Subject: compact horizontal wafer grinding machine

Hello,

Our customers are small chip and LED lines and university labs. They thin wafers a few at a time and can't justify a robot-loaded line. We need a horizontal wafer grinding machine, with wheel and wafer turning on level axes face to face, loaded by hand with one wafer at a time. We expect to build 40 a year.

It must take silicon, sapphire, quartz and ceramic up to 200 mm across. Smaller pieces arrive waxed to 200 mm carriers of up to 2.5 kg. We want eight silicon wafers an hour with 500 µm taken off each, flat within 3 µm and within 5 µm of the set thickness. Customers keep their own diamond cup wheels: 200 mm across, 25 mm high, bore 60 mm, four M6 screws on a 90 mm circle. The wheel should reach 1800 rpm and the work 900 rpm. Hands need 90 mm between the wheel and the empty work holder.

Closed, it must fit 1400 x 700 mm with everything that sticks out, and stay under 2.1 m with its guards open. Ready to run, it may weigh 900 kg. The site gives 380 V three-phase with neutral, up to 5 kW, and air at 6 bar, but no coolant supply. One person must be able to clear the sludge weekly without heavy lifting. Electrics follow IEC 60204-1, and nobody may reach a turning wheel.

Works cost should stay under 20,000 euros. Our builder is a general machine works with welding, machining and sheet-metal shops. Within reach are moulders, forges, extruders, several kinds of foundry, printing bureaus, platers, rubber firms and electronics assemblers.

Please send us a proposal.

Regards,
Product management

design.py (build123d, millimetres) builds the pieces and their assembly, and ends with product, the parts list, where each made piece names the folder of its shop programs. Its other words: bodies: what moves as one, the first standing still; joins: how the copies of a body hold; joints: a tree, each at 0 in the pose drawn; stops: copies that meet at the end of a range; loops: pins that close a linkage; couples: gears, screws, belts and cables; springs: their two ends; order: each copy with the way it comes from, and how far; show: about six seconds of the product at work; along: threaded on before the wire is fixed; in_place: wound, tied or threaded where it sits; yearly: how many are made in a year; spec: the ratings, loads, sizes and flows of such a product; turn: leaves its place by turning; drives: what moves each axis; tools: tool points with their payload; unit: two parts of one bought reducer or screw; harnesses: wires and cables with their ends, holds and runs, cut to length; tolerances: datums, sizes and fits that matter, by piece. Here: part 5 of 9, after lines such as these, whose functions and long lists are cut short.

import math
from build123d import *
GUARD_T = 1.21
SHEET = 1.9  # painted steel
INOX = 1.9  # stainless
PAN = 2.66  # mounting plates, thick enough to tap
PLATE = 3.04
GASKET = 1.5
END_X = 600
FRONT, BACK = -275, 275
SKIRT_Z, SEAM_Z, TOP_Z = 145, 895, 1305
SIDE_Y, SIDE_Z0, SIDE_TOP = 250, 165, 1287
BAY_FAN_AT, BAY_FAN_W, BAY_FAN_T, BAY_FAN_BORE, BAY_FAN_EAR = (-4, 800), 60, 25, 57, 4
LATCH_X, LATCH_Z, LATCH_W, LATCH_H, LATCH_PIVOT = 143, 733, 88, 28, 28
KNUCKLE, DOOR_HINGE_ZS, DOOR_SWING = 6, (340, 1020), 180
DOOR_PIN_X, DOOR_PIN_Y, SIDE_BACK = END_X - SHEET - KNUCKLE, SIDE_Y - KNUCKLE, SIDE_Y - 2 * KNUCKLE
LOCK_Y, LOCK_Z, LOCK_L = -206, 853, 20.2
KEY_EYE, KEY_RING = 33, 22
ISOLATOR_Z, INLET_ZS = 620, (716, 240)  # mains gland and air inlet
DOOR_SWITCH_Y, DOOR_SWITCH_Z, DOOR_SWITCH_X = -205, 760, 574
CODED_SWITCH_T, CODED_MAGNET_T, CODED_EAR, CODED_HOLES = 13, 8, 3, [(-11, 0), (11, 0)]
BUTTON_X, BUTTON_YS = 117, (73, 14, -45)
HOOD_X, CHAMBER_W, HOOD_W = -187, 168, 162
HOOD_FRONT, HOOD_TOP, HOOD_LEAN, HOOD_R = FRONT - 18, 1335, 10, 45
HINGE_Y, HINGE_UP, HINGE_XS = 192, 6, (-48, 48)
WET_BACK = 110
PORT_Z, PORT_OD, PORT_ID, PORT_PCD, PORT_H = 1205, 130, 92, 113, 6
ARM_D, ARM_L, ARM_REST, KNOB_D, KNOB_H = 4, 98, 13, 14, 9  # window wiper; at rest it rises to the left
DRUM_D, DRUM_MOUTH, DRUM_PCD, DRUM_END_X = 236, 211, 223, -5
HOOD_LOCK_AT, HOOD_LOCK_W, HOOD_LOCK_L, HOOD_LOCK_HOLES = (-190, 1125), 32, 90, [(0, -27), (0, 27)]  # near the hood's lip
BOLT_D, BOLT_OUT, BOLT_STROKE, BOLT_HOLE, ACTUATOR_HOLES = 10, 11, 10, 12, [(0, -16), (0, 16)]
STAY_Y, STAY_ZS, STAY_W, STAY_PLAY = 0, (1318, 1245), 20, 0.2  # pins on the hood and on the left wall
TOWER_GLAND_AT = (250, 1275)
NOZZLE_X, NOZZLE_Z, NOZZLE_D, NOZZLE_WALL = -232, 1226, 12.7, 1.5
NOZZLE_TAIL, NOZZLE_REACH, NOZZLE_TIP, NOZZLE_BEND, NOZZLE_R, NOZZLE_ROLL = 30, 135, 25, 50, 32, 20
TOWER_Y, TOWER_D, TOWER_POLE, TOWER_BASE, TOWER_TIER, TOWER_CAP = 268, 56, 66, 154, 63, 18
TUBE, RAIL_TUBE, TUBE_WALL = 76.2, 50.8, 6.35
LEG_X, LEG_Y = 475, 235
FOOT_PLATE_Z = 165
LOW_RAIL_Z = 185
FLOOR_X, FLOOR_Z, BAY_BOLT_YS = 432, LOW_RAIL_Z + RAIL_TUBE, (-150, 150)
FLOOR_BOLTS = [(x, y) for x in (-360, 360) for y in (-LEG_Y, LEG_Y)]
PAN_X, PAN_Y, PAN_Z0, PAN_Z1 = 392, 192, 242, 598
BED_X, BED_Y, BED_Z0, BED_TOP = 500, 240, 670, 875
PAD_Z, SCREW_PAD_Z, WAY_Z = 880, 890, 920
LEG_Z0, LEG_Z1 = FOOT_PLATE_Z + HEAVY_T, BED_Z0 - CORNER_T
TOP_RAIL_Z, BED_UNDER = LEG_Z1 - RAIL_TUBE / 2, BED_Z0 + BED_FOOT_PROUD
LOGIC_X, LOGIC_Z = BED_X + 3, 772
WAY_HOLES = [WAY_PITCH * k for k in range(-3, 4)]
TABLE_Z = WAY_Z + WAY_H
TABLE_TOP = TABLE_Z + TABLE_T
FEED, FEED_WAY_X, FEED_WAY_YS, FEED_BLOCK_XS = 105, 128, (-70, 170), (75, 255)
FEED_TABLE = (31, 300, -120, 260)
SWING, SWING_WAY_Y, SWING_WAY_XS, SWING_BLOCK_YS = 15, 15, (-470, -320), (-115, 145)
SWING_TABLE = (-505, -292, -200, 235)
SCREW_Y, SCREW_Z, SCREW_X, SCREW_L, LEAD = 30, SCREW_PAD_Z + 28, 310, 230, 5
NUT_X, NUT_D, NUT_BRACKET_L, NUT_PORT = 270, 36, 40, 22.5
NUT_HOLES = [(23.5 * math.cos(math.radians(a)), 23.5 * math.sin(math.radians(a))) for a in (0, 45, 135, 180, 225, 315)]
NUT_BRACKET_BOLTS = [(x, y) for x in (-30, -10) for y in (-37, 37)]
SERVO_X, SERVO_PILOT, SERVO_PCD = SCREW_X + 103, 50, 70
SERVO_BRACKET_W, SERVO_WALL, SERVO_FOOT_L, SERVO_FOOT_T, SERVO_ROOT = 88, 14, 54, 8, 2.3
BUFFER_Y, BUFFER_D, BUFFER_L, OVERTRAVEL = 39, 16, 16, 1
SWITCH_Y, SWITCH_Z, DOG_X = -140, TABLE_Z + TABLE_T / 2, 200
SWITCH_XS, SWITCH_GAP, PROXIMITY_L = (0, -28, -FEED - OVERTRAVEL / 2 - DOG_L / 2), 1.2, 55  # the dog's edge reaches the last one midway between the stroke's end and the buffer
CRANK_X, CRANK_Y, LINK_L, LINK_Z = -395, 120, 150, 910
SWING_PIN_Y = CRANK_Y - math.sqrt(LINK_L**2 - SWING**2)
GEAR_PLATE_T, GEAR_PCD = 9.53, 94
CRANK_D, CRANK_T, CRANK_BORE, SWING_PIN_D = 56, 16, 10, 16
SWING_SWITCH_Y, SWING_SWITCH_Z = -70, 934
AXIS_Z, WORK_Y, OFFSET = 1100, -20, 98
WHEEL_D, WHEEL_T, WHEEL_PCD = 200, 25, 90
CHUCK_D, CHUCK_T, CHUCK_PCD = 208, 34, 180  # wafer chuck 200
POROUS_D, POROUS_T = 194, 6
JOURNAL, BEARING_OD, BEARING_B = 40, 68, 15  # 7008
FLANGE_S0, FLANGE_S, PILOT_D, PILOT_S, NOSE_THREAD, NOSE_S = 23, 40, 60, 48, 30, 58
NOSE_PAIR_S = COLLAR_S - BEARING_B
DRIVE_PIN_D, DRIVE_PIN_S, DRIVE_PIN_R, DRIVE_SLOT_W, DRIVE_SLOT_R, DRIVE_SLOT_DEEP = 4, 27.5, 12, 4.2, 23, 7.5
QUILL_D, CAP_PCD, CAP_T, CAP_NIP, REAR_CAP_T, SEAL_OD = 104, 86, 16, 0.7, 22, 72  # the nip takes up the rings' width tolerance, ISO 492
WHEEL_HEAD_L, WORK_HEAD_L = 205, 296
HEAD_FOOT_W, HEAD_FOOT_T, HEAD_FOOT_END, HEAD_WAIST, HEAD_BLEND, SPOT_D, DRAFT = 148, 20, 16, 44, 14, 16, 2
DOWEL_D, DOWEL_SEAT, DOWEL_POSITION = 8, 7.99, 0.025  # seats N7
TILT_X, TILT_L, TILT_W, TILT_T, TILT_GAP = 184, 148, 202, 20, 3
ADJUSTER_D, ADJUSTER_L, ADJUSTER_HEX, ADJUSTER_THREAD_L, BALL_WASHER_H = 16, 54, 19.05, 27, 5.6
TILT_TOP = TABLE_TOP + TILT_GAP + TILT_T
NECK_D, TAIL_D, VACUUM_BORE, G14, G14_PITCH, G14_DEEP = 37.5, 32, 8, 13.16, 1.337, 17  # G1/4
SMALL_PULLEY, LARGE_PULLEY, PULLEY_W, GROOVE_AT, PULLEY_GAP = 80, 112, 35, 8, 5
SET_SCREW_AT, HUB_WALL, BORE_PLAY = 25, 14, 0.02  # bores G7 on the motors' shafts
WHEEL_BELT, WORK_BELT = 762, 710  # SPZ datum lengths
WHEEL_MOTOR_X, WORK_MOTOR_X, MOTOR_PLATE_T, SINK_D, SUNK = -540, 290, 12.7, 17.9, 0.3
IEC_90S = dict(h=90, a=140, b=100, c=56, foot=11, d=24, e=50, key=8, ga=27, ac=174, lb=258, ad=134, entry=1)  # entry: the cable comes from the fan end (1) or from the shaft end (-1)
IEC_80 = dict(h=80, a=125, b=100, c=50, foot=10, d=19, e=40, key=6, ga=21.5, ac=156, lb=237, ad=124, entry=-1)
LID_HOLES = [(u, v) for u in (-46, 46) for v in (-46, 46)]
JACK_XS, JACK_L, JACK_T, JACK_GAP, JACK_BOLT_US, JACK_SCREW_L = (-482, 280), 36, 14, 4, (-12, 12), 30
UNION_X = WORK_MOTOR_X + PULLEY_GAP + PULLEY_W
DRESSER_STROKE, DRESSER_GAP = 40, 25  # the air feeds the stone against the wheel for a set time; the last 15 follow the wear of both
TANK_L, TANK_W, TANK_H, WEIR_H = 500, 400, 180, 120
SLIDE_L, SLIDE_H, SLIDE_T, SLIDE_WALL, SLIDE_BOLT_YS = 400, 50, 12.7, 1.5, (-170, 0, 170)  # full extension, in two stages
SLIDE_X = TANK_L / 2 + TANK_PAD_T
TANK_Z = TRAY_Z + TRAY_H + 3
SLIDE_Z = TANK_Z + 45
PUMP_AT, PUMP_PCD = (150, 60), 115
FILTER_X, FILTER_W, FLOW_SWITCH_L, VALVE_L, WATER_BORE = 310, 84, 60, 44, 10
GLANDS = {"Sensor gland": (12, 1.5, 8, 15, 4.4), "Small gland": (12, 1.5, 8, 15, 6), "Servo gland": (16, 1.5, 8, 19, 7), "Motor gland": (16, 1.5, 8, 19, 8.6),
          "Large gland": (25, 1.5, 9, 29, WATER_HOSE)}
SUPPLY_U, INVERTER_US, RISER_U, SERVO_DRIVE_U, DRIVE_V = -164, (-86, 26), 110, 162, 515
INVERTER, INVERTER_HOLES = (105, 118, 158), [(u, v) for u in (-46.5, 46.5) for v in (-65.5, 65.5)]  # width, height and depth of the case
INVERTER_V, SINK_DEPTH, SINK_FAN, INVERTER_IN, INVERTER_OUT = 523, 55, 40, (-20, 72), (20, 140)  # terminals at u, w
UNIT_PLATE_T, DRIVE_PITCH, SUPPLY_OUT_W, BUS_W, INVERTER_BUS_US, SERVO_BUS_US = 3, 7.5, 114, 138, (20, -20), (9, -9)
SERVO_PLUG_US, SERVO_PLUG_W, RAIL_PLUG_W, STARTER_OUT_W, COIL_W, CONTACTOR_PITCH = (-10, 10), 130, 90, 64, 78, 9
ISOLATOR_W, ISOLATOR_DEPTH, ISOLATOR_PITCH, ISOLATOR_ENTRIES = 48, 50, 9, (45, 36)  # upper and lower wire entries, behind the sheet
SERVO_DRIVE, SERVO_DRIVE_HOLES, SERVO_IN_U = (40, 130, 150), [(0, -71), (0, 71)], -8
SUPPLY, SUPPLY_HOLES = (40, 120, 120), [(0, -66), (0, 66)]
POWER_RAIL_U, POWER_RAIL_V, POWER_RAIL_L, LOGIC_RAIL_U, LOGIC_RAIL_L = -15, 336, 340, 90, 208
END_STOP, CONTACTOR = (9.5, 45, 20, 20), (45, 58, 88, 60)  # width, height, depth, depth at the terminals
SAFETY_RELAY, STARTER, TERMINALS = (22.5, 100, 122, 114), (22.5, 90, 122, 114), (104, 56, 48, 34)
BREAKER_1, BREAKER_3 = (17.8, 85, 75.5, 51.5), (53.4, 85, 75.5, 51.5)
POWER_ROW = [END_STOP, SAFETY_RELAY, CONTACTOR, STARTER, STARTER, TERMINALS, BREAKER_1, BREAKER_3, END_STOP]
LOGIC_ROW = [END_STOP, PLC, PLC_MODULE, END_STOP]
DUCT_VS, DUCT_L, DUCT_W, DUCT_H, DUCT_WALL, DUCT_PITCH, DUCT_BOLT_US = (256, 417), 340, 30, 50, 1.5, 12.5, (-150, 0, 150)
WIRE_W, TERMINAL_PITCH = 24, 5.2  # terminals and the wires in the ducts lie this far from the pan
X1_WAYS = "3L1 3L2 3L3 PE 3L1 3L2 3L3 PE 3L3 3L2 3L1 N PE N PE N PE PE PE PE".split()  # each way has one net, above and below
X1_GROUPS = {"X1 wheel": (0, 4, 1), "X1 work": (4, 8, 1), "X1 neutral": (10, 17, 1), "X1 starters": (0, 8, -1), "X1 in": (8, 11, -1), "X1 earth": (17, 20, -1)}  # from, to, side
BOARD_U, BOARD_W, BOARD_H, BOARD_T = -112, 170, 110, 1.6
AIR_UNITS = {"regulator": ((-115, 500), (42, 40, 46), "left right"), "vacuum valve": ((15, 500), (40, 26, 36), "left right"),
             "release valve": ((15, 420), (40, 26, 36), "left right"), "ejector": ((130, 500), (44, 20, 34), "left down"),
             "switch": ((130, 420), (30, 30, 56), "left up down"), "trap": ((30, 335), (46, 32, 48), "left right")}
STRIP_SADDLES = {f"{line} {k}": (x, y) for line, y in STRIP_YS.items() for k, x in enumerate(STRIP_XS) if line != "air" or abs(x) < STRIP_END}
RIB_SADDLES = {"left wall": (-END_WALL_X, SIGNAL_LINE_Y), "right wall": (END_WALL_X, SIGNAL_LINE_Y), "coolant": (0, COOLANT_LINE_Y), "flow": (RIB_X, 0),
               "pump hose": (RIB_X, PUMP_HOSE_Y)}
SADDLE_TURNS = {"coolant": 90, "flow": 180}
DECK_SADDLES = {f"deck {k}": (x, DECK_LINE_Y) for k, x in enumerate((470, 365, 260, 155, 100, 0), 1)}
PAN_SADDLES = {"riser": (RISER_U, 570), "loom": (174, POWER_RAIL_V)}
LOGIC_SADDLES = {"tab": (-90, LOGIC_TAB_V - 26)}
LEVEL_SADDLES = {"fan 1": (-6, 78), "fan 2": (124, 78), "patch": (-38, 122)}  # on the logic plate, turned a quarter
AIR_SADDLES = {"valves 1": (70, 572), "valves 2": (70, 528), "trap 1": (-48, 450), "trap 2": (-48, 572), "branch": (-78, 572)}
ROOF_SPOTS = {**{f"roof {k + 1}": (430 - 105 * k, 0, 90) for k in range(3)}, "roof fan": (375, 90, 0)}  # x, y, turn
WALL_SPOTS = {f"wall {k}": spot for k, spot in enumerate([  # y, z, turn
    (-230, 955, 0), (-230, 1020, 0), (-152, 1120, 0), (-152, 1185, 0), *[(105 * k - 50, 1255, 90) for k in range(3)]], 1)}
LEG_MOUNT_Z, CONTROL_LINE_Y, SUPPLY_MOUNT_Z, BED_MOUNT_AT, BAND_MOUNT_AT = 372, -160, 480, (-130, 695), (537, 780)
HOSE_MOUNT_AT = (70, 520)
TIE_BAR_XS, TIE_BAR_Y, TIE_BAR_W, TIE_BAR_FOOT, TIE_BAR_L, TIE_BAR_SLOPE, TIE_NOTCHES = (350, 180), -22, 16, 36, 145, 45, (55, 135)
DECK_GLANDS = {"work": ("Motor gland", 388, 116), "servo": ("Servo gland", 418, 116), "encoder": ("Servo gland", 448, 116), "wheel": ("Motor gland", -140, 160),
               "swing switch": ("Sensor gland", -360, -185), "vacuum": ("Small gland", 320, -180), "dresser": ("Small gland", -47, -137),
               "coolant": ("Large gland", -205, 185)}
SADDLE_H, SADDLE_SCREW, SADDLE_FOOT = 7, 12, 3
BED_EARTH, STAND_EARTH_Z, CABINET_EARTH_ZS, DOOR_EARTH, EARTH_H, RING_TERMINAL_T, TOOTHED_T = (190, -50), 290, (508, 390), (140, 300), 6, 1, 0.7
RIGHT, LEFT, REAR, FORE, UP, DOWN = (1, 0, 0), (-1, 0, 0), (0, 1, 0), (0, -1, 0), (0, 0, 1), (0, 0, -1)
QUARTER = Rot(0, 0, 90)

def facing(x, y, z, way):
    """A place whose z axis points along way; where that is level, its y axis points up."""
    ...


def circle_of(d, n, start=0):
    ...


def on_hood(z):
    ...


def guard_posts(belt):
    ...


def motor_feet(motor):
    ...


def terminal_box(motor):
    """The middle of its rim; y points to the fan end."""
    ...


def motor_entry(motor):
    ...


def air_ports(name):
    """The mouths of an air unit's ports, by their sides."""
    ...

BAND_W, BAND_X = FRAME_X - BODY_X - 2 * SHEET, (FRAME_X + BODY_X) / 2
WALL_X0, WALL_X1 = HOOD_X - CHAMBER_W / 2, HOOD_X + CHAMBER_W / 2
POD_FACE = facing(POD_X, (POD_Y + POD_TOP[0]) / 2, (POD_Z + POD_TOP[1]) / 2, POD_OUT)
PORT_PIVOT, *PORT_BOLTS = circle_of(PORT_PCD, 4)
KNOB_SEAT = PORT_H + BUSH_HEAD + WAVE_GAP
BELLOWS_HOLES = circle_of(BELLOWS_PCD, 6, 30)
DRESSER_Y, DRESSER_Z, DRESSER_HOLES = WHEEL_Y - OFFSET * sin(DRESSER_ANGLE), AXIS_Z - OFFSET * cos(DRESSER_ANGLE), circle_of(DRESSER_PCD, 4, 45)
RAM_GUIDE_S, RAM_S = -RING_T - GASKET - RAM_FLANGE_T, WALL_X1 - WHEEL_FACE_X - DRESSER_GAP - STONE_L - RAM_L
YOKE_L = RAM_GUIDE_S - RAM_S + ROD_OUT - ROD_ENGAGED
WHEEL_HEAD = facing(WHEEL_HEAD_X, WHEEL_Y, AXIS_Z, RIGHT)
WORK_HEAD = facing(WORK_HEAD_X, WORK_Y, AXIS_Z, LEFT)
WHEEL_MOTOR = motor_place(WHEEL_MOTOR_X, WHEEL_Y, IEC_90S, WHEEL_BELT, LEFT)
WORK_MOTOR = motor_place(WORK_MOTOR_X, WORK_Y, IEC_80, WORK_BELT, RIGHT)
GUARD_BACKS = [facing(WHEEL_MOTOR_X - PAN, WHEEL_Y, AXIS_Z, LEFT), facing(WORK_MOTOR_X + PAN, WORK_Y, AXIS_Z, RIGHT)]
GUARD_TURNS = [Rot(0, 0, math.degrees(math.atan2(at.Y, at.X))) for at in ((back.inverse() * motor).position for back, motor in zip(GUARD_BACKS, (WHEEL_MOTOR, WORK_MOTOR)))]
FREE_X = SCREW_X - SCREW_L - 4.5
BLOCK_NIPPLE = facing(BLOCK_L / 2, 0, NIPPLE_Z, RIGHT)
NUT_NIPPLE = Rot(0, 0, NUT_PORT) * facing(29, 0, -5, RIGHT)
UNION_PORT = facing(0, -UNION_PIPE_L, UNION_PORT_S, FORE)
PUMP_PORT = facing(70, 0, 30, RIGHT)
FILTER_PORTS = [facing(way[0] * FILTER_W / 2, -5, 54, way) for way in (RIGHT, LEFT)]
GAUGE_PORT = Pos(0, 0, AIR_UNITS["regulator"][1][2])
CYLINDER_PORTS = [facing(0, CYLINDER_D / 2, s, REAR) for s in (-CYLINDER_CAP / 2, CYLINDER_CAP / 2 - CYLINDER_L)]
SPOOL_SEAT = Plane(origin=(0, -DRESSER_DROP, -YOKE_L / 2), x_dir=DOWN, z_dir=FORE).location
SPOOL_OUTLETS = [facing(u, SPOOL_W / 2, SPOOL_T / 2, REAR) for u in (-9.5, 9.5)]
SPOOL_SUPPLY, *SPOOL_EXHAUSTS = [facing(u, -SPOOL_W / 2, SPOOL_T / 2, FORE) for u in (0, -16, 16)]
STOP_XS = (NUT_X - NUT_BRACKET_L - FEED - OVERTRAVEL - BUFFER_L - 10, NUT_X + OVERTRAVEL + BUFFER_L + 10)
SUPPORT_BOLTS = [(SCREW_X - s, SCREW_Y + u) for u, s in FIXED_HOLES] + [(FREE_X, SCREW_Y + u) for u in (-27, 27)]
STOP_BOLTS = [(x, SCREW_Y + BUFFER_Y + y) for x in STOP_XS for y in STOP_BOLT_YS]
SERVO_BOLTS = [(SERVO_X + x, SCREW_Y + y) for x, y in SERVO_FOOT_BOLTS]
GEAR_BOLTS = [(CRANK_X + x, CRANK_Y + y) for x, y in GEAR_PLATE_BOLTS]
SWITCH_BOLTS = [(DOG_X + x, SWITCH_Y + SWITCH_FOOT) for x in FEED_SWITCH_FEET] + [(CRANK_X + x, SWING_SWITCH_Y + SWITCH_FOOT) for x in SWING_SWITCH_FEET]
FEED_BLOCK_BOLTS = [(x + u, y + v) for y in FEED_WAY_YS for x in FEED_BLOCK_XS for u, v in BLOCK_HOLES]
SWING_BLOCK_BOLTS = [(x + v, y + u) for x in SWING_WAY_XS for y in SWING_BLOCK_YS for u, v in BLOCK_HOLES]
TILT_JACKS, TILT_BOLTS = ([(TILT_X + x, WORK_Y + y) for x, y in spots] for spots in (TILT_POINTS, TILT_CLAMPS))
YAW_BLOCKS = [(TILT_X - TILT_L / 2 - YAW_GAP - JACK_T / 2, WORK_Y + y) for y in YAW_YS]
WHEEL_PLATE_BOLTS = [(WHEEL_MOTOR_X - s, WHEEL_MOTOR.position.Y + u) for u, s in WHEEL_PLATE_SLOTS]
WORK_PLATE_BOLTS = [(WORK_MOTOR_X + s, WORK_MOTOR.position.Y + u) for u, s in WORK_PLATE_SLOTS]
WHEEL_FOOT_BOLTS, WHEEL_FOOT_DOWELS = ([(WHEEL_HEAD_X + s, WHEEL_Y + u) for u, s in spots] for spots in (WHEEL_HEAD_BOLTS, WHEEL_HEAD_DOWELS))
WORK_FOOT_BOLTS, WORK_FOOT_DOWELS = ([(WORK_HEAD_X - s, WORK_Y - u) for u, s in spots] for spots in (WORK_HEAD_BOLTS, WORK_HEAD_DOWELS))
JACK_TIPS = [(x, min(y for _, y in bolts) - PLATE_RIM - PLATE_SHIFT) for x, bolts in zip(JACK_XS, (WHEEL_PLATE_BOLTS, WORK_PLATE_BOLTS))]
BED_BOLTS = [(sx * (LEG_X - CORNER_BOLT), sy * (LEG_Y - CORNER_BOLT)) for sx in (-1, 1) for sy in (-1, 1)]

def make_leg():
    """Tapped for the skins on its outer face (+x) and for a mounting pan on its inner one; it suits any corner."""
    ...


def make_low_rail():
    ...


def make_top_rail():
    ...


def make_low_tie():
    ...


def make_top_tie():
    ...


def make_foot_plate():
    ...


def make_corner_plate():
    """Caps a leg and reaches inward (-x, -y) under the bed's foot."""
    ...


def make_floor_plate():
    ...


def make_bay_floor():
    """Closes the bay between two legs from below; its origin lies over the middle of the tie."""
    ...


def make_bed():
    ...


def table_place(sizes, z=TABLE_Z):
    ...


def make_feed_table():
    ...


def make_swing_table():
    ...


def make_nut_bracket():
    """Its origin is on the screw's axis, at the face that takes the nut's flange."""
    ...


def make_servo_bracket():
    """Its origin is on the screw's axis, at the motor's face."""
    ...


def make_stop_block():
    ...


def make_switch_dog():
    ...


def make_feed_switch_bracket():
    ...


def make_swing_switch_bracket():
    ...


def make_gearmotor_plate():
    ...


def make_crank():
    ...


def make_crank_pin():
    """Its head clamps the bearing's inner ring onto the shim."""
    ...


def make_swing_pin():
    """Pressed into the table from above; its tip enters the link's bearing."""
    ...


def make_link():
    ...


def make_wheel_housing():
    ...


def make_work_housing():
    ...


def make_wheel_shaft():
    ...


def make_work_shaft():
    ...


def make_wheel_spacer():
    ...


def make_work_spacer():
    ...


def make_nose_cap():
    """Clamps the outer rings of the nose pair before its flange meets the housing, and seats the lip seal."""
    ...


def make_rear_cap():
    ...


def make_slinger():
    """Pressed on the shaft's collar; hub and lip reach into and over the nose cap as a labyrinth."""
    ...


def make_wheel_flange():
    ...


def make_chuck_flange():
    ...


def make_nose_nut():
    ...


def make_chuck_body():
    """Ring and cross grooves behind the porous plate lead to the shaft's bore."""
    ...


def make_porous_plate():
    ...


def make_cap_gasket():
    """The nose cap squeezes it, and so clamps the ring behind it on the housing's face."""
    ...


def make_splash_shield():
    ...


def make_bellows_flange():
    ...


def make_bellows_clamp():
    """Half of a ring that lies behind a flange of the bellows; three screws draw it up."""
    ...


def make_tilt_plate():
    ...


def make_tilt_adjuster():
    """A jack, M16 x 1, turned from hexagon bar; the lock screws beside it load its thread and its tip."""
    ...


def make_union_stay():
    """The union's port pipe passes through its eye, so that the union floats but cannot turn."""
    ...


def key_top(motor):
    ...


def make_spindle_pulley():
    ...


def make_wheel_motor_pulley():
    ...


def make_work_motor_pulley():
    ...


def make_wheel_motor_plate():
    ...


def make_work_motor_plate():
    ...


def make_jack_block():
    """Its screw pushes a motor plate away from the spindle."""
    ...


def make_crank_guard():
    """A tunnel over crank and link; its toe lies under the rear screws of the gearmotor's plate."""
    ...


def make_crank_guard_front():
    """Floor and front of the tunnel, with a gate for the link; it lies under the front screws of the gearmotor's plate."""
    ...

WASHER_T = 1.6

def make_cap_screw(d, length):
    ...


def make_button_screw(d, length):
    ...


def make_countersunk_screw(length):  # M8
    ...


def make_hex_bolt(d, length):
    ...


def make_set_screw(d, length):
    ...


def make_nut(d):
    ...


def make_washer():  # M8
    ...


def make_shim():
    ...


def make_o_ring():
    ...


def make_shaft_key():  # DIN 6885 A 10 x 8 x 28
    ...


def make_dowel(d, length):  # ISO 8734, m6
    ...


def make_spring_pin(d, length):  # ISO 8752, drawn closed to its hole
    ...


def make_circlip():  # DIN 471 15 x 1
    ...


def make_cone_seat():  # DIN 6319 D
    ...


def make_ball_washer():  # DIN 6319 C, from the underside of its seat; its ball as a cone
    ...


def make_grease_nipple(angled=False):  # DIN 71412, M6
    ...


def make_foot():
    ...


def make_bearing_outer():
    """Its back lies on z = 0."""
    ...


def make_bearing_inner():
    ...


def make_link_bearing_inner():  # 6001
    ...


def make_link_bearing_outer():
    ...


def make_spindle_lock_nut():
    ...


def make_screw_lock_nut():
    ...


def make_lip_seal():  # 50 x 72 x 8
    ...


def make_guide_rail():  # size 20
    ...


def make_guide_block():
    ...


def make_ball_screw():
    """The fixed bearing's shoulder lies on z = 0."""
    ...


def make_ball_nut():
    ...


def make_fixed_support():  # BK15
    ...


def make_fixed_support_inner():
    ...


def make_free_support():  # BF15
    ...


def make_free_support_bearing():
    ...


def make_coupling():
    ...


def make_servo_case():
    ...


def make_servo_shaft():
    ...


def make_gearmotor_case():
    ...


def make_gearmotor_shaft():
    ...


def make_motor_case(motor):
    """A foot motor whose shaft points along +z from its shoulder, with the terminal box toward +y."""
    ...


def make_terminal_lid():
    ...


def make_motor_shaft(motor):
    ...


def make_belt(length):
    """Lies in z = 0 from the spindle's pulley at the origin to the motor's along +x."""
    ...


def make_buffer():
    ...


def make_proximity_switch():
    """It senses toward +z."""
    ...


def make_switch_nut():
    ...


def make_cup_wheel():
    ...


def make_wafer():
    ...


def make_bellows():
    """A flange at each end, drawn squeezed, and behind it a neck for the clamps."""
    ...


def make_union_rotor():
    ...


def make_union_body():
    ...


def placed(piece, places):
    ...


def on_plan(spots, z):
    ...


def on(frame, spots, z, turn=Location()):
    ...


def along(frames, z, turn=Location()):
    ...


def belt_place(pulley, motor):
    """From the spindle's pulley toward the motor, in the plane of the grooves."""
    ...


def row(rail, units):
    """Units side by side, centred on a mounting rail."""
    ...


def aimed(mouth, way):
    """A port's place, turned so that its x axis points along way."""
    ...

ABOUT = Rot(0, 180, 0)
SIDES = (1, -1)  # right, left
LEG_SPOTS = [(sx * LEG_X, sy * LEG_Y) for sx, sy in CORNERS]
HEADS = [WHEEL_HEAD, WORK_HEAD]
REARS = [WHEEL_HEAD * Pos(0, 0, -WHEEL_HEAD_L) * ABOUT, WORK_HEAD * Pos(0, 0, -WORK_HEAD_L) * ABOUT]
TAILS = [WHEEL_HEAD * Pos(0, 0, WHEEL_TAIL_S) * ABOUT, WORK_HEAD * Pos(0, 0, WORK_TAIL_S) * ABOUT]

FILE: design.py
MOTOR_PULLEYS = along([WHEEL_MOTOR, WORK_MOTOR], PULLEY_GAP)
BEARINGS = [pair * turn for head, rear in zip(HEADS, REARS) for pair in (head * Pos(0, 0, NOSE_PAIR_S), rear * Pos(0, 0, -BEARING_B) * ABOUT) for turn in (Location(), ABOUT)]
GUARDS = [back * turn for back, turn in zip(GUARD_BACKS, GUARD_TURNS)]
GUARD_POSTS = [on(guard, guard_posts(belt), 0) for guard, belt in zip(GUARDS, (WHEEL_BELT, WORK_BELT))]
MOTOR_SEATS = [place * facing(u, motor["foot"] - motor["h"], s, REAR) for place, motor in ((WHEEL_MOTOR, IEC_90S), (WORK_MOTOR, IEC_80)) for u, s in motor_feet(motor)]
PLATE_SEATS = on_plan(WHEEL_PLATE_BOLTS + WORK_PLATE_BOLTS, TABLE_TOP + MOTOR_PLATE_T)
KEY_TOPS = [TAIL_D / 2 + 3, TAIL_D / 2 + 3, key_top(IEC_90S), key_top(IEC_80)]
SCREW = facing(SCREW_X, SCREW_Y, SCREW_Z, LEFT)
NUT = facing(NUT_X, SCREW_Y, SCREW_Z, LEFT)
SERVO = facing(SERVO_X, SCREW_Y, SCREW_Z, LEFT)
WAYS = [Pos(FEED_WAY_X, y, WAY_Z) for y in FEED_WAY_YS] + [Pos(x, SWING_WAY_Y, WAY_Z) * Rot(0, 0, 90) for x in SWING_WAY_XS]
BLOCKS = [*[Pos(x, y, WAY_Z) * Rot(0, 0, turn) for y in FEED_WAY_YS for x, turn in zip(FEED_BLOCK_XS, (180, 0))],  # their nipples look outward
          *[Pos(x, y, WAY_Z) * Rot(0, 0, turn) for x in SWING_WAY_XS for y, turn in zip(SWING_BLOCK_YS, (-90, 90))]]
JACKS = [facing(x, y, TABLE_TOP + JACK_T / 2, FORE) for x, y in JACK_TIPS]
YAW_SCREWS = [facing(TILT_X - TILT_L / 2, y, TABLE_TOP + JACK_T / 2, LEFT) for x, y in YAW_BLOCKS]
LINK_ENDS = [(CRANK_X + SWING, CRANK_Y), (CRANK_X, SWING_PIN_Y)]
FEED_SWITCHES = [facing(DOG_X + x, SWITCH_Y, SWITCH_Z, REAR) for x in SWITCH_XS]
SWING_SWITCH = facing(CRANK_X, SWING_SWITCH_Y, SWING_SWITCH_Z, REAR)
PROXIMITY_SWITCHES = along(FEED_SWITCHES, FEED_TABLE[2] - 8 - SWITCH_GAP - SWITCH_Y) + along([SWING_SWITCH], SWING_PIN_Y - SWING - 8 - SWITCH_GAP - SWING_SWITCH_Y)
DOG = facing(DOG_X, FEED_TABLE[2], SWITCH_Z, FORE)
DRUM_END = facing(DRUM_END_X, WORK_Y, AXIS_Z, RIGHT)
BELLOWS_ENDS = [DRUM_END, WORK_HEAD]
UNION = facing(UNION_X, WORK_Y, AXIS_Z, RIGHT)
DRESSER = facing(WALL_X1, DRESSER_Y, DRESSER_Z, LEFT)
YOKE, RAM = DRESSER * Pos(0, 0, RAM_GUIDE_S), DRESSER * Pos(0, 0, RAM_S)
CYLINDER, SPOOL = YOKE * Pos(0, 0, -YOKE_L), YOKE * SPOOL_SEAT
THROTTLES = [aimed(CYLINDER * mouth, way) for mouth, way in zip(CYLINDER_PORTS, (FORE, (-1, -1, 0)))]

REED_SWITCH = CYLINDER * Pos(0, 0, -DRESSER_STROKE - 20)
TANK_FRONT, LID_Z = facing(0, -TANK_W / 2, TANK_Z, FORE), TANK_Z + TANK_H + PAN
SLIDES = [facing(side * SLIDE_X, 0, SLIDE_Z, (side, 0, 0)) for side in SIDES]
SLIDE_BOLTS = [slide * Pos(u, 0) for slide in SLIDES for u in SLIDE_BOLT_YS]
FILTER = facing(FILTER_X, LEG_Y - RAIL_TUBE / 2, TOP_RAIL_Z, FORE)
DRIVE_PAN, AIR_PAN = facing(PAN_X, 0, 0, RIGHT), facing(-PAN_X, 0, 0, LEFT)
INVERTERS = on(DRIVE_PAN, [(u, INVERTER_V) for u in INVERTER_US], 0)
LOGIC = facing(LOGIC_X + PAN, 0, LOGIC_Z, RIGHT)
POWER_PLACES, LOGIC_PLACES = row(DRIVE_PAN * Pos(POWER_RAIL_U, POWER_RAIL_V), POWER_ROW), row(LOGIC * Pos(LOGIC_RAIL_U, 0), LOGIC_ROW)
END_STOPS = [places[k] for places in (POWER_PLACES, LOGIC_PLACES) for k in (0, -1)]
BOARD = LOGIC * Pos(BOARD_U, 0, 10 - PAN)
PANEL = POD_FACE * Pos(0, 0, PLATE)
START, STOP, EMERGENCY = on(PANEL, [(BUTTON_X, y) for y in BUTTON_YS], 0)
PORTHOLE = on_hood(PORT_Z)
WIPER_PIVOT = PORTHOLE * Pos(*PORT_PIVOT)
WIPER_ARM, WIPER_KNOB = WIPER_PIVOT * Rot(0, 0, 180 - ARM_REST), WIPER_PIVOT * Pos(0, 0, KNOB_SEAT)
HINGES = [Pos(HOOD_X + x, HINGE_Y, HOOD_TOP + HINGE_UP) for x in HINGE_XS]
STAY_SEATS = [facing(x + INOX, STAY_Y, z, RIGHT) for x, z in zip((HOOD_X - HOOD_W / 2, WALL_X0), STAY_ZS)]
STAY_PINS = [seat * Pos(0, 0, spacers * PLATE) for spacers, seat in enumerate(STAY_SEATS, 1)]
TOWER = Pos(HOOD_X, TOWER_Y, HOOD_TOP + TOWER_POLE)
LATCHES = [facing(-LATCH_X, FRONT, LATCH_Z, FORE), facing(LATCH_X, FRONT, LATCH_Z, FORE) * Rot(0, 0, 180)]
LATCH_PIVOT_XS = (LATCH_PIVOT - LATCH_X, LATCH_X - LATCH_PIVOT)
DOOR_HINGES = [Pos(side * DOOR_PIN_X, DOOR_PIN_Y, z) for z in DOOR_HINGE_ZS for side in SIDES]
LOCKS = [facing(side * END_X, LOCK_Y, LOCK_Z, (side, 0, 0)) for side in SIDES]
RING_Z = LOCK_Z - 1.5 - KEY_RING / 2
ISOLATOR = facing(BAND_X, SIDE_BACK, ISOLATOR_Z, REAR)
ISOLATOR_IN, ISOLATOR_OUT = (facing(BAND_X, SIDE_BACK - SHEET - w, ISOLATOR_Z + side * ISOLATOR_W / 2, (0, 0, side)) for side, w in zip(SIDES, ISOLATOR_ENTRIES))
INLETS = [facing(side * BAND_X, SIDE_BACK, z, REAR) for side, z in zip(SIDES, INLET_ZS)]
BAY_FAN = facing(BAND_X + BAY_FAN_AT[0], SIDE_BACK - SHEET, BAY_FAN_AT[1], FORE)
HOOD_LOCK, HOOD_ACTUATOR = facing(WALL_X1, *HOOD_LOCK_AT, RIGHT), facing(HOOD_X + HOOD_W / 2 - INOX, *HOOD_LOCK_AT, LEFT)
DOOR_SWITCHES = [facing(side * DOOR_SWITCH_X, DOOR_SWITCH_Y, DOOR_SWITCH_Z, (side, 0, 0)) * QUARTER for side in SIDES]
DOOR_MAGNETS = [facing(side * (END_X - SHEET), DOOR_SWITCH_Y, DOOR_SWITCH_Z, (-side, 0, 0)) * QUARTER for side in SIDES]
GUARD_STUDS = [*on(HOOD_LOCK, HOOD_LOCK_HOLES, 0), *on(HOOD_ACTUATOR, ACTUATOR_HOLES, 0),
               *[stud for pair in zip(DOOR_SWITCHES, DOOR_MAGNETS) for place in pair for stud in on(place, CODED_HOLES, 0)]]
TERMINAL_BOXES = [WHEEL_MOTOR * terminal_box(IEC_90S), WORK_MOTOR * terminal_box(IEC_80)]
MOTOR_ENTRIES = [WHEEL_MOTOR * motor_entry(IEC_90S), WORK_MOTOR * motor_entry(IEC_80)]
GLAND_PLACES = {kind: [Pos(x, y, PAD_Z) for gland, x, y in DECK_GLANDS.values() if gland == kind] + MOTOR_ENTRIES * (kind == "Motor gland") for kind in GLANDS}
TOWER_GLAND = facing(WALL_X1, *TOWER_GLAND_AT, RIGHT)
BED_SADDLES = {name: facing(x, y, z, out) * Rot(0, 0, SADDLE_TURNS.get(name, -90)) * Pos(0, -SADDLE_SCREW)
               for z, out, spots in ((BED_UNDER - PAN, DOWN, STRIP_SADDLES), (BED_UNDER, DOWN, RIB_SADDLES), (BED_TOP, UP, DECK_SADDLES)) for name, (x, y) in spots.items()}
PLATE_SADDLES = {**{name: LOGIC * Pos(*spot) * Rot(0, 0, -90) for name, spot in LEVEL_SADDLES.items()},
                 **{name: plate * Pos(*spot) for plate, spots in ((DRIVE_PAN, PAN_SADDLES), (LOGIC, LOGIC_SADDLES), (AIR_PAN, AIR_SADDLES)) for name, spot in spots.items()}}
SADDLES = BED_SADDLES | PLATE_SADDLES
ROOF_MOUNTS = {name: facing(x, y, TOP_Z - SHEET, DOWN) * Rot(0, 0, turn) for name, (x, y, turn) in ROOF_SPOTS.items()}
MOUNTS = {**{name: ("Right cover", place) for name, place in ROOF_MOUNTS.items()},  # self-adhesive: what each sticks to, and where
          **{name: ("Right chamber wall", facing(WALL_X1, y, z, RIGHT) * Rot(0, 0, turn)) for name, (y, z, turn) in WALL_SPOTS.items()},
          "pan back": ("Drive pan", facing(PAN_X - PAN, *HOSE_MOUNT_AT, LEFT) * QUARTER),
          "leg": ("Leg", facing(LEG_X, LEG_Y - TUBE / 2, LEG_MOUNT_Z, FORE) * QUARTER),
          "top tie": ("Top tie", facing(LEG_X + RAIL_TUBE / 2, CONTROL_LINE_Y, TOP_RAIL_Z, RIGHT)),
          "supply": ("Power supply", DRIVE_PAN * Pos(CONTROL_LINE_Y, SUPPLY_MOUNT_Z, SUPPLY[2])),
          "bed end": ("Bed", facing(-BED_X, *BED_MOUNT_AT, LEFT) * QUARTER),
          "band": ("Cabinet band", facing(BAND_MOUNT_AT[0], SHEET - SIDE_Y, BAND_MOUNT_AT[1], REAR))}
TIE_BARS = [Pos(x, TIE_BAR_Y, TOP_Z - SHEET) for x in TIE_BAR_XS]
EARTHS = [LOGIC * Pos(*BED_EARTH) * QUARTER, facing(LEG_X + 15, LEG_Y - TUBE / 2, STAND_EARTH_Z, FORE) * QUARTER,  # bed, stand; cabinet and door, right and left
          *[facing(BAND_X, SIDE_BACK - SHEET, z, FORE) for z in CABINET_EARTH_ZS], facing(END_X - SHEET, *DOOR_EARTH, LEFT),
          facing(-BAND_X, SIDE_BACK - SHEET, CABINET_EARTH_ZS[1], FORE), facing(SHEET - END_X, *DOOR_EARTH, RIGHT)]
AIR_PLACES = {name: AIR_PAN * Pos(*spot) for name, (spot, size, sides) in AIR_UNITS.items()}
AIR_PORTS = {**{f"{name} {side}": place * mouth for name, place in AIR_PLACES.items() for side, mouth in air_ports(name).items()},
             **{name: SPOOL * mouth for name, mouth in zip(("retract", "advance"), SPOOL_OUTLETS)}}
AIR_ELBOWS = [aimed(AIR_PORTS["regulator left"], DOWN), aimed(AIR_PORTS["trap left"], UP), aimed(UNION * UNION_PORT, FORE), aimed(SPOOL * SPOOL_SUPPLY, DOWN)]
AIR_CROSS, GAUGE = aimed(AIR_PORTS["regulator right"], DOWN), AIR_PLACES["regulator"] * GAUGE_PORT
STRAIGHT_PORTS = [name for name in AIR_PORTS if name not in ("regulator left", "regulator right", "trap left", "release valve left")]
REDUCER = aimed(AIR_PORTS["release valve left"], LEFT)
PUMP = Pos(*PUMP_AT, LID_Z) * Rot(0, 0, 180)
WATER_ELBOW, FLOW_SWITCH = aimed(FILTER * FILTER_PORTS[0], DOWN), aimed(FILTER * FILTER_PORTS[1], DOWN)
VALVE = FLOW_SWITCH * Pos(0, 0, FLOW_SWITCH_L)
VALVE_STEM = VALVE * facing(0, 0, VALVE_L / 2 - 4, REAR)
WATER_FITTINGS = [PUMP * PUMP_PORT, VALVE * Pos(0, 0, VALVE_L)]
NOZZLE_UNION = facing(NOZZLE_X, WET_BACK + NOZZLE_TAIL, NOZZLE_Z, REAR)

# The power terminals on the drive pan: unit, u, v, the way that the wires leave (1 up, -1 down), pitch, nets
RELAY_U, CONTACTOR_U, PUMP_U, SWING_U, TERMINALS_U, FUSE_U, BREAKER_U = [place.position.Y for place in POWER_PLACES[1:-1]]
POWER_TERMINALS = {
    **{name: (unit, u, POWER_RAIL_V + way * size[1] / 2, way, pitch, nets) for name, unit, size, u, way, pitch, nets in (
        ("Q1 in", "Main breaker", BREAKER_3, BREAKER_U, 1, BREAKER_1[0], "1L1 1L2 1L3"),
        ("Q1 out", "Main breaker", BREAKER_3, BREAKER_U, -1, BREAKER_1[0], "2L1 2L2 2L3"),
        ("F1 in", "Control breaker", BREAKER_1, FUSE_U, -1, TERMINAL_PITCH, "2L3"),
        ("F1 out", "Control breaker", BREAKER_1, FUSE_U, 1, TERMINAL_PITCH, "4L3"),
        ("K1 in", "Contactor", CONTACTOR, CONTACTOR_U, -1, CONTACTOR_PITCH, "2L1 2L2 2L3"),
        ("K1 out", "Contactor", CONTACTOR, CONTACTOR_U, 1, CONTACTOR_PITCH, "3L1 3L2 3L3"),
        ("pump in", "Motor starter-1", STARTER, PUMP_U, -1, TERMINAL_PITCH, "3L1 3L2 3L3 PE"),
        ("swing in", "Motor starter-2", STARTER, SWING_U, -1, TERMINAL_PITCH, "3L1 3L2 3L3 PE"),
        *[(name, "Mains terminals", TERMINALS, TERMINALS_U + (start + end - len(X1_WAYS)) / 2 * TERMINAL_PITCH, side, TERMINAL_PITCH, " ".join(X1_WAYS[start:end]))
          for name, (start, end, side) in X1_GROUPS.items()])},
    "supply in": ("Power supply", SUPPLY_U, DRIVE_V - SUPPLY[1] / 2, -1, DRIVE_PITCH, "4L3 N PE"),
    "wheel in": ("Wheel inverter", INVERTER_US[0] + INVERTER_IN[0], INVERTER_V - INVERTER[1] / 2, -1, DRIVE_PITCH, "3L1 3L2 3L3 PE"),
    "work in": ("Work inverter", INVERTER_US[1] + INVERTER_IN[0], INVERTER_V - INVERTER[1] / 2, -1, DRIVE_PITCH, "3L1 3L2 3L3 PE"),
    "servo in": ("Servo drive", SERVO_DRIVE_U + SERVO_IN_U, DRIVE_V - SERVO_DRIVE[1] / 2, -1, DRIVE_PITCH, "3L1 N PE"),
}
DUCT_OF = {name: min(DUCT_VS, key=lambda duct: abs(duct - v)) for name, (unit, u, v, *rest) in POWER_TERMINALS.items()}
DUCT_EXITS = [[(u - POWER_RAIL_U, -way, pitch * (len(nets.split()) - 1) + 4) for name, (unit, u, v, way, pitch, nets) in POWER_TERMINALS.items() if DUCT_OF[name] == duct]
              for duct in DUCT_VS]
DUCTS = on(DRIVE_PAN, [(POWER_RAIL_U, v) for v in DUCT_VS], 0)

if __name__ == "__main__":
    assembly = Compound(children=[
        *placed(make_leg(), [Pos(x, y, (LEG_Z0 + LEG_Z1) / 2) * Rot(0, 0, 180 * (x < 0)) for x, y in LEG_SPOTS]),  # Leg
        *placed(make_foot_plate(), on_plan(LEG_SPOTS, FOOT_PLATE_Z)),  # Foot plate
        *placed(make_corner_plate(), [Pos(x, y, LEG_Z1) * Rot(0, 0, 90 * k) for k, (x, y) in enumerate(LEG_SPOTS)]),  # Corner plate
        *placed(make_low_rail(), [facing(0, side * LEG_Y, LOW_RAIL_Z + RAIL_TUBE / 2, RIGHT) for side in SIDES]),  # Low rail
        facing(0, LEG_Y, TOP_RAIL_Z, RIGHT) * make_top_rail(),  # Top rail-1
        *placed(make_low_tie(), [facing(side * LEG_X, 0, LOW_RAIL_Z + RAIL_TUBE / 2, REAR) for side in SIDES]),  # Low tie
        *placed(make_top_tie(), [facing(side * LEG_X, 0, TOP_RAIL_Z, REAR) for side in SIDES]),  # Top tie
        *placed(make_foot(), on_plan(LEG_SPOTS, 0)),  # Levelling foot
        *placed(make_nut(20), on_plan(LEG_SPOTS, FOOT_PLATE_Z - 18)),  # Foot nut
        Pos(0, 0, FLOOR_Z) * make_floor_plate(),  # Floor plate-1
        *placed(make_bay_floor(), [Pos(side * LEG_X, 0, FLOOR_Z) * Rot(0, 0, 180 * (side < 0)) for side in SIDES]),  # Bay floor
        *placed(make_button_screw(5, 10), on_plan(FLOOR_BOLTS + [(side * LEG_X, y) for side in SIDES for y in BAY_BOLT_YS], FLOOR_Z + SHEET)),  # Floor screw
        Pos(0, 0, BED_Z0) * make_bed(),  # Bed-1
        *placed(make_cap_screw(12, 45), [facing(x, y, LEG_Z1, DOWN) for x, y in BED_BOLTS]),  # Bed bolt

        *placed(make_guide_rail(), WAYS),  # Guide rail
        *placed(make_cap_screw(5, 20), [way * Pos(u, 0, 9) for way in WAYS for u in WAY_HOLES]),  # Rail screw
        *placed(make_guide_block(), BLOCKS),  # Guide block
        *placed(make_grease_nipple(), [carriage * BLOCK_NIPPLE for carriage in BLOCKS]),  # Block nipple
        table_place(FEED_TABLE) * make_feed_table(),  # Feed table-1
        table_place(SWING_TABLE) * make_swing_table(),  # Swing table-1
        *placed(make_cap_screw(5, 25), on_plan(FEED_BLOCK_BOLTS + SWING_BLOCK_BOLTS, TABLE_TOP - 10)),  # Block screw
        SCREW * make_ball_screw(),  # Ball screw-1
        NUT * make_ball_nut(),  # Ball nut-1
        NUT * NUT_NIPPLE * make_grease_nipple(angled=True),  # Nut nipple-1
        *placed(make_cap_screw(6, 20), on(NUT, NUT_HOLES, -10, ABOUT)),  # Ball nut screw
        Pos(NUT_X, SCREW_Y, SCREW_Z) * make_nut_bracket(),  # Nut bracket-1
        *placed(make_cap_screw(8, 35), on(Pos(NUT_X, SCREW_Y), NUT_BRACKET_BOLTS, TABLE_TOP - 10)),  # Nut bracket screw
        SCREW * make_fixed_support(),  # Fixed support-1
        SCREW * make_fixed_support_inner(),  # Fixed support inner-1
        SCREW * Pos(0, 0, -37) * ABOUT * make_screw_lock_nut(),  # Screw lock nut-1
        facing(FREE_X, SCREW_Y, SCREW_Z, LEFT) * make_free_support(),  # Free support-1
        facing(FREE_X, SCREW_Y, SCREW_Z, LEFT) * make_free_support_bearing(),  # Free support bearing-1
        SCREW * Pos(0, 0, SCREW_L + 9) * make_circlip(),  # Screw circlip-1
        *placed(make_cap_screw(6, 50), on_plan(SUPPORT_BOLTS + STOP_BOLTS, SCREW_PAD_Z + 38)),  # Support screw
        SCREW * Pos(0, 0, -53) * ABOUT * make_coupling(),  # Coupling-1
        Pos(SERVO_X, SCREW_Y, SCREW_Z) * make_servo_bracket(),  # Servo bracket-1
        *placed(make_cap_screw(6, 20), on_plan(SERVO_BOLTS, PAD_Z + SERVO_FOOT_T)),  # Servo bracket screw
        SERVO * make_servo_case(),  # Feed servo-1
        SERVO * make_servo_shaft(),  # Feed servo shaft-1
        *placed(make_cap_screw(5, 16), on(SERVO, circle_of(SERVO_PCD, 4, 45), -7.5, ABOUT)),  # Servo screw
        *placed(make_stop_block(), [Pos(x, SCREW_Y + BUFFER_Y, SCREW_PAD_Z) for x in STOP_XS]),  # Stop block
        *placed(make_buffer(), [facing(x + 10 * side, SCREW_Y + BUFFER_Y, SCREW_Z, (side, 0, 0)) for x, side in zip(STOP_XS, SIDES)]),  # Buffer
        Pos(DOG_X, SWITCH_Y, PAD_Z) * make_feed_switch_bracket(),  # Feed switch bracket-1
        Pos(CRANK_X, SWING_SWITCH_Y, PAD_Z) * make_swing_switch_bracket(),  # Swing switch bracket-1
        *placed(make_cap_screw(6, 16), on_plan(SWITCH_BOLTS, PAD_Z + PLATE)),  # Switch bracket screw
        *placed(make_proximity_switch(), PROXIMITY_SWITCHES),  # Proximity switch
        *placed(make_switch_nut(), [place for z in (-PLATE - 4, 0) for place in along([*FEED_SWITCHES, SWING_SWITCH], z)]),  # Switch nut
        DOG * make_switch_dog(),  # Switch dog-1
        *placed(make_cap_screw(4, 12), on(DOG, [(-6, 0), (6, 0)], 3.5)),  # Dog screw

        Pos(CRANK_X, CRANK_Y, PAD_Z) * make_gearmotor_plate(),  # Gearmotor plate-1
        Pos(CRANK_X, CRANK_Y, PAD_Z + GEAR_PLATE_T) * make_crank_guard(),  # Crank guard-1
        Pos(CRANK_X, CRANK_Y, PAD_Z + GEAR_PLATE_T) * make_crank_guard_front(),  # Crank guard front-1
        *placed(make_cap_screw(6, 20), on_plan(GEAR_BOLTS, PAD_Z + GEAR_PLATE_T + GUARD_T)),  # Gearmotor plate screw
        Pos(CRANK_X, CRANK_Y, PAD_Z) * make_gearmotor_case(),  # Swing gearmotor-1
        Pos(CRANK_X, CRANK_Y, PAD_Z) * make_gearmotor_shaft(),  # Swing gearmotor shaft-1
        *placed(make_cap_screw(5, 20), on(Pos(CRANK_X, CRANK_Y), circle_of(GEAR_PCD, 4, 45), PAD_Z + GEAR_PLATE_T)),  # Gearmotor screw
        Pos(CRANK_X, CRANK_Y, LINK_Z - 1 - CRANK_T) * make_crank(),  # Crank-1
        facing(CRANK_X - 4 - 16, CRANK_Y, LINK_Z - 1 - CRANK_T / 2, LEFT) * make_set_screw(6, 16),  # Crank set screw-1
        Pos(*LINK_ENDS[0], LINK_Z - 1) * make_shim(),  # Crank shim-1
        Pos(*LINK_ENDS[0], LINK_Z + 8) * make_crank_pin(),  # Crank pin-1
        Pos(*LINK_ENDS[0], LINK_Z) * Rot(0, 0, -90 - math.degrees(math.asin(SWING / LINK_L))) * make_link(),  # Link-1
        *placed(make_link_bearing_outer(), on_plan(LINK_ENDS, LINK_Z)),  # Link bearing outer
        *placed(make_link_bearing_inner(), on_plan(LINK_ENDS, LINK_Z)),  # Link bearing inner
        Pos(*LINK_ENDS[1], TABLE_TOP) * make_swing_pin(),  # Swing pin-1

        WHEEL_HEAD * make_wheel_housing(),  # Wheel housing-1
        WORK_HEAD * make_work_housing(),  # Work housing-1
        *placed(make_cap_screw(8, 35), on_plan(WHEEL_FOOT_BOLTS, TABLE_TOP + HEAD_FOOT_T) + on_plan(WORK_FOOT_BOLTS, TILT_TOP + HEAD_FOOT_T)),  # Housing screw
        *placed(make_dowel(DOWEL_D, 40), on_plan(WHEEL_FOOT_DOWELS, TABLE_TOP - 24) + on_plan(WORK_FOOT_DOWELS, TILT_TOP - TILT_T)),  # Housing dowel
        WHEEL_HEAD * make_wheel_shaft(),  # Wheel shaft-1
        WORK_HEAD * make_work_shaft(),  # Work shaft-1
        *placed(make_spring_pin(DRIVE_PIN_D, 10), [head * facing(0, DRIVE_PIN_R, DRIVE_PIN_S, REAR) for head in HEADS]),  # Drive pin
        *placed(make_bearing_outer(), BEARINGS),  # Spindle bearing outer
        *placed(make_bearing_inner(), BEARINGS),  # Spindle bearing inner
        WHEEL_HEAD * Pos(0, 0, 2 * BEARING_B - WHEEL_HEAD_L) * make_wheel_spacer(),  # Wheel spacer-1
        WORK_HEAD * Pos(0, 0, 2 * BEARING_B - WORK_HEAD_L) * make_work_spacer(),  # Work spacer-1
        *placed(make_spindle_lock_nut(), REARS),  # Spindle lock nut
        *placed(make_rear_cap(), REARS),  # Rear cap
        *placed(make_cap_screw(5, 20), [place for rear in REARS for place in on(rear, circle_of(CAP_PCD, 4, 45), 10)]),  # Rear cap screw
        *placed(make_nose_cap(), HEADS),  # Nose cap
        *placed(make_cap_screw(5, 20), [place for head in HEADS for place in on(head, circle_of(CAP_PCD, 6), CAP_T - 6)]),  # Nose cap screw
        *placed(make_lip_seal(), along(HEADS, 3)),  # Lip seal
        *placed(make_slinger(), along(HEADS, CAP_T + 1)),  # Slinger
        *placed(make_cap_gasket(), along(HEADS, PLATE)),  # Cap gasket
        WHEEL_HEAD * make_splash_shield(),  # Splash shield-1
        WORK_HEAD * make_bellows_flange(),  # Bellows flange-1
        WORK_HEAD * ABOUT * make_bellows(),  # Bellows-1
        *placed(make_bellows_clamp(), [end * Rot(0, 0, turn) for end in along(BELLOWS_ENDS, -GASKET - PLATE) for turn in (0, 180)]),  # Bellows clamp
        *placed(make_button_screw(4, 8), [place for end in BELLOWS_ENDS for place in on(end, BELLOWS_HOLES, PLATE)]),  # Bellows screw
        WHEEL_HEAD * make_wheel_flange(),  # Wheel flange-1
        WORK_HEAD * make_chuck_flange(),  # Chuck flange-1
        *placed(make_nose_nut(), along(HEADS, PILOT_S)),  # Nose nut
        WHEEL_HEAD * Pos(0, 0, FLANGE_S) * make_cup_wheel(),  # Cup wheel-1
        *placed(make_cap_screw(6, 20), on(WHEEL_HEAD, circle_of(WHEEL_PCD, 4, 45), FLANGE_S + 10)),  # Wheel screw
        WORK_HEAD * Pos(0, 0, FLANGE_S - 0.95) * make_o_ring(),  # Chuck O-ring-1
        WORK_HEAD * Pos(0, 0, FLANGE_S) * make_chuck_body(),  # Chuck body-1
        WORK_HEAD * Pos(0, 0, FLANGE_S + CHUCK_T - POROUS_T) * make_porous_plate(),  # Porous plate-1
        *placed(make_cap_screw(6, 30), on(WORK_HEAD, circle_of(CHUCK_PCD, 4, 45), FLANGE_S0, ABOUT)),  # Chuck screw
        WORK_HEAD * Pos(0, 0, FLANGE_S + CHUCK_T) * make_wafer(),  # Wafer-1
        UNION * make_union_rotor(),  # Union rotor-1
        UNION * make_union_body(),  # Union body-1
        Pos(FEED_TABLE[1], WORK_Y, TABLE_Z) * make_union_stay(),  # Union stay-1
        *placed(make_cap_screw(5, 12), [facing(FEED_TABLE[1] + PLATE, WORK_Y + u, SWITCH_Z, RIGHT) for u in (-10, 10)]),  # Stay screw
        Pos(TILT_X, WORK_Y, TABLE_TOP + TILT_GAP) * make_tilt_plate(),  # Tilt plate-1

        *placed(make_tilt_adjuster(), on_plan(TILT_JACKS, TABLE_TOP)),  # Tilt adjuster
        *placed(make_cone_seat(), on_plan(TILT_BOLTS, TILT_TOP)),  # Tilt seat washer
        *placed(make_ball_washer(), on_plan(TILT_BOLTS, TILT_TOP)),  # Tilt ball washer
        *placed(make_cap_screw(8, 50), on_plan(TILT_BOLTS, TILT_TOP + BALL_WASHER_H)),  # Tilt lock screw

        *placed(make_spindle_pulley(), TAILS),  # Spindle pulley
        *placed(make_shaft_key(), [tail * Pos(0, TAIL_D / 2 - 5, PULLEY_W / 2) for tail in TAILS]),  # Shaft key
        MOTOR_PULLEYS[0] * make_wheel_motor_pulley(),  # Wheel motor pulley-1
        MOTOR_PULLEYS[1] * make_work_motor_pulley(),  # Work motor pulley-1
        *placed(make_set_screw(6, 10), [place * facing(0, top + 10, SET_SCREW_AT, REAR) for place, top in zip(TAILS + MOTOR_PULLEYS, KEY_TOPS)]),  # Pulley set screw
        belt_place(TAILS[0], WHEEL_MOTOR) * make_belt(WHEEL_BELT),  # Wheel belt-1
        belt_place(TAILS[1], WORK_MOTOR) * make_belt(WORK_BELT),  # Work belt-1
        WHEEL_MOTOR * make_motor_case(IEC_90S),  # Wheel motor-1
        WHEEL_MOTOR * make_motor_shaft(IEC_90S),  # Wheel motor shaft-1
        WORK_MOTOR * make_motor_case(IEC_80),  # Work motor-1
        WORK_MOTOR * make_motor_shaft(IEC_80),  # Work motor shaft-1
        *placed(make_terminal_lid(), TERMINAL_BOXES),  # Terminal lid
        *placed(make_cap_screw(3, 16), [place for box in TERMINAL_BOXES for place in on(box, LID_HOLES, 8)]),  # Terminal lid screw
        Pos(WHEEL_MOTOR_X, WHEEL_MOTOR.position.Y, TABLE_TOP) * Rot(0, 0, -90) * make_wheel_motor_plate(),  # Wheel motor plate-1
        Pos(WORK_MOTOR_X, WORK_MOTOR.position.Y, TABLE_TOP) * Rot(0, 0, 90) * make_work_motor_plate(),  # Work motor plate-1
        *placed(make_washer(), MOTOR_SEATS),  # Motor washer
        *placed(make_nut(8), along(MOTOR_SEATS, WASHER_T)),  # Motor nut
        *placed(make_countersunk_screw(35), [facing(seat.position.X, seat.position.Y, TABLE_TOP + SUNK, DOWN) for seat in MOTOR_SEATS]),  # Motor screw
        *placed(make_washer(), PLATE_SEATS),  # Motor plate washer
        *placed(make_hex_bolt(8, 25), along(PLATE_SEATS, WASHER_T)),  # Motor plate bolt
        *placed(make_jack_block(), [Pos(x, y - JACK_GAP - JACK_T / 2, TABLE_TOP) for x, y in JACK_TIPS] + along(on_plan(YAW_BLOCKS, TABLE_TOP), 0, QUARTER)),  # Jack block
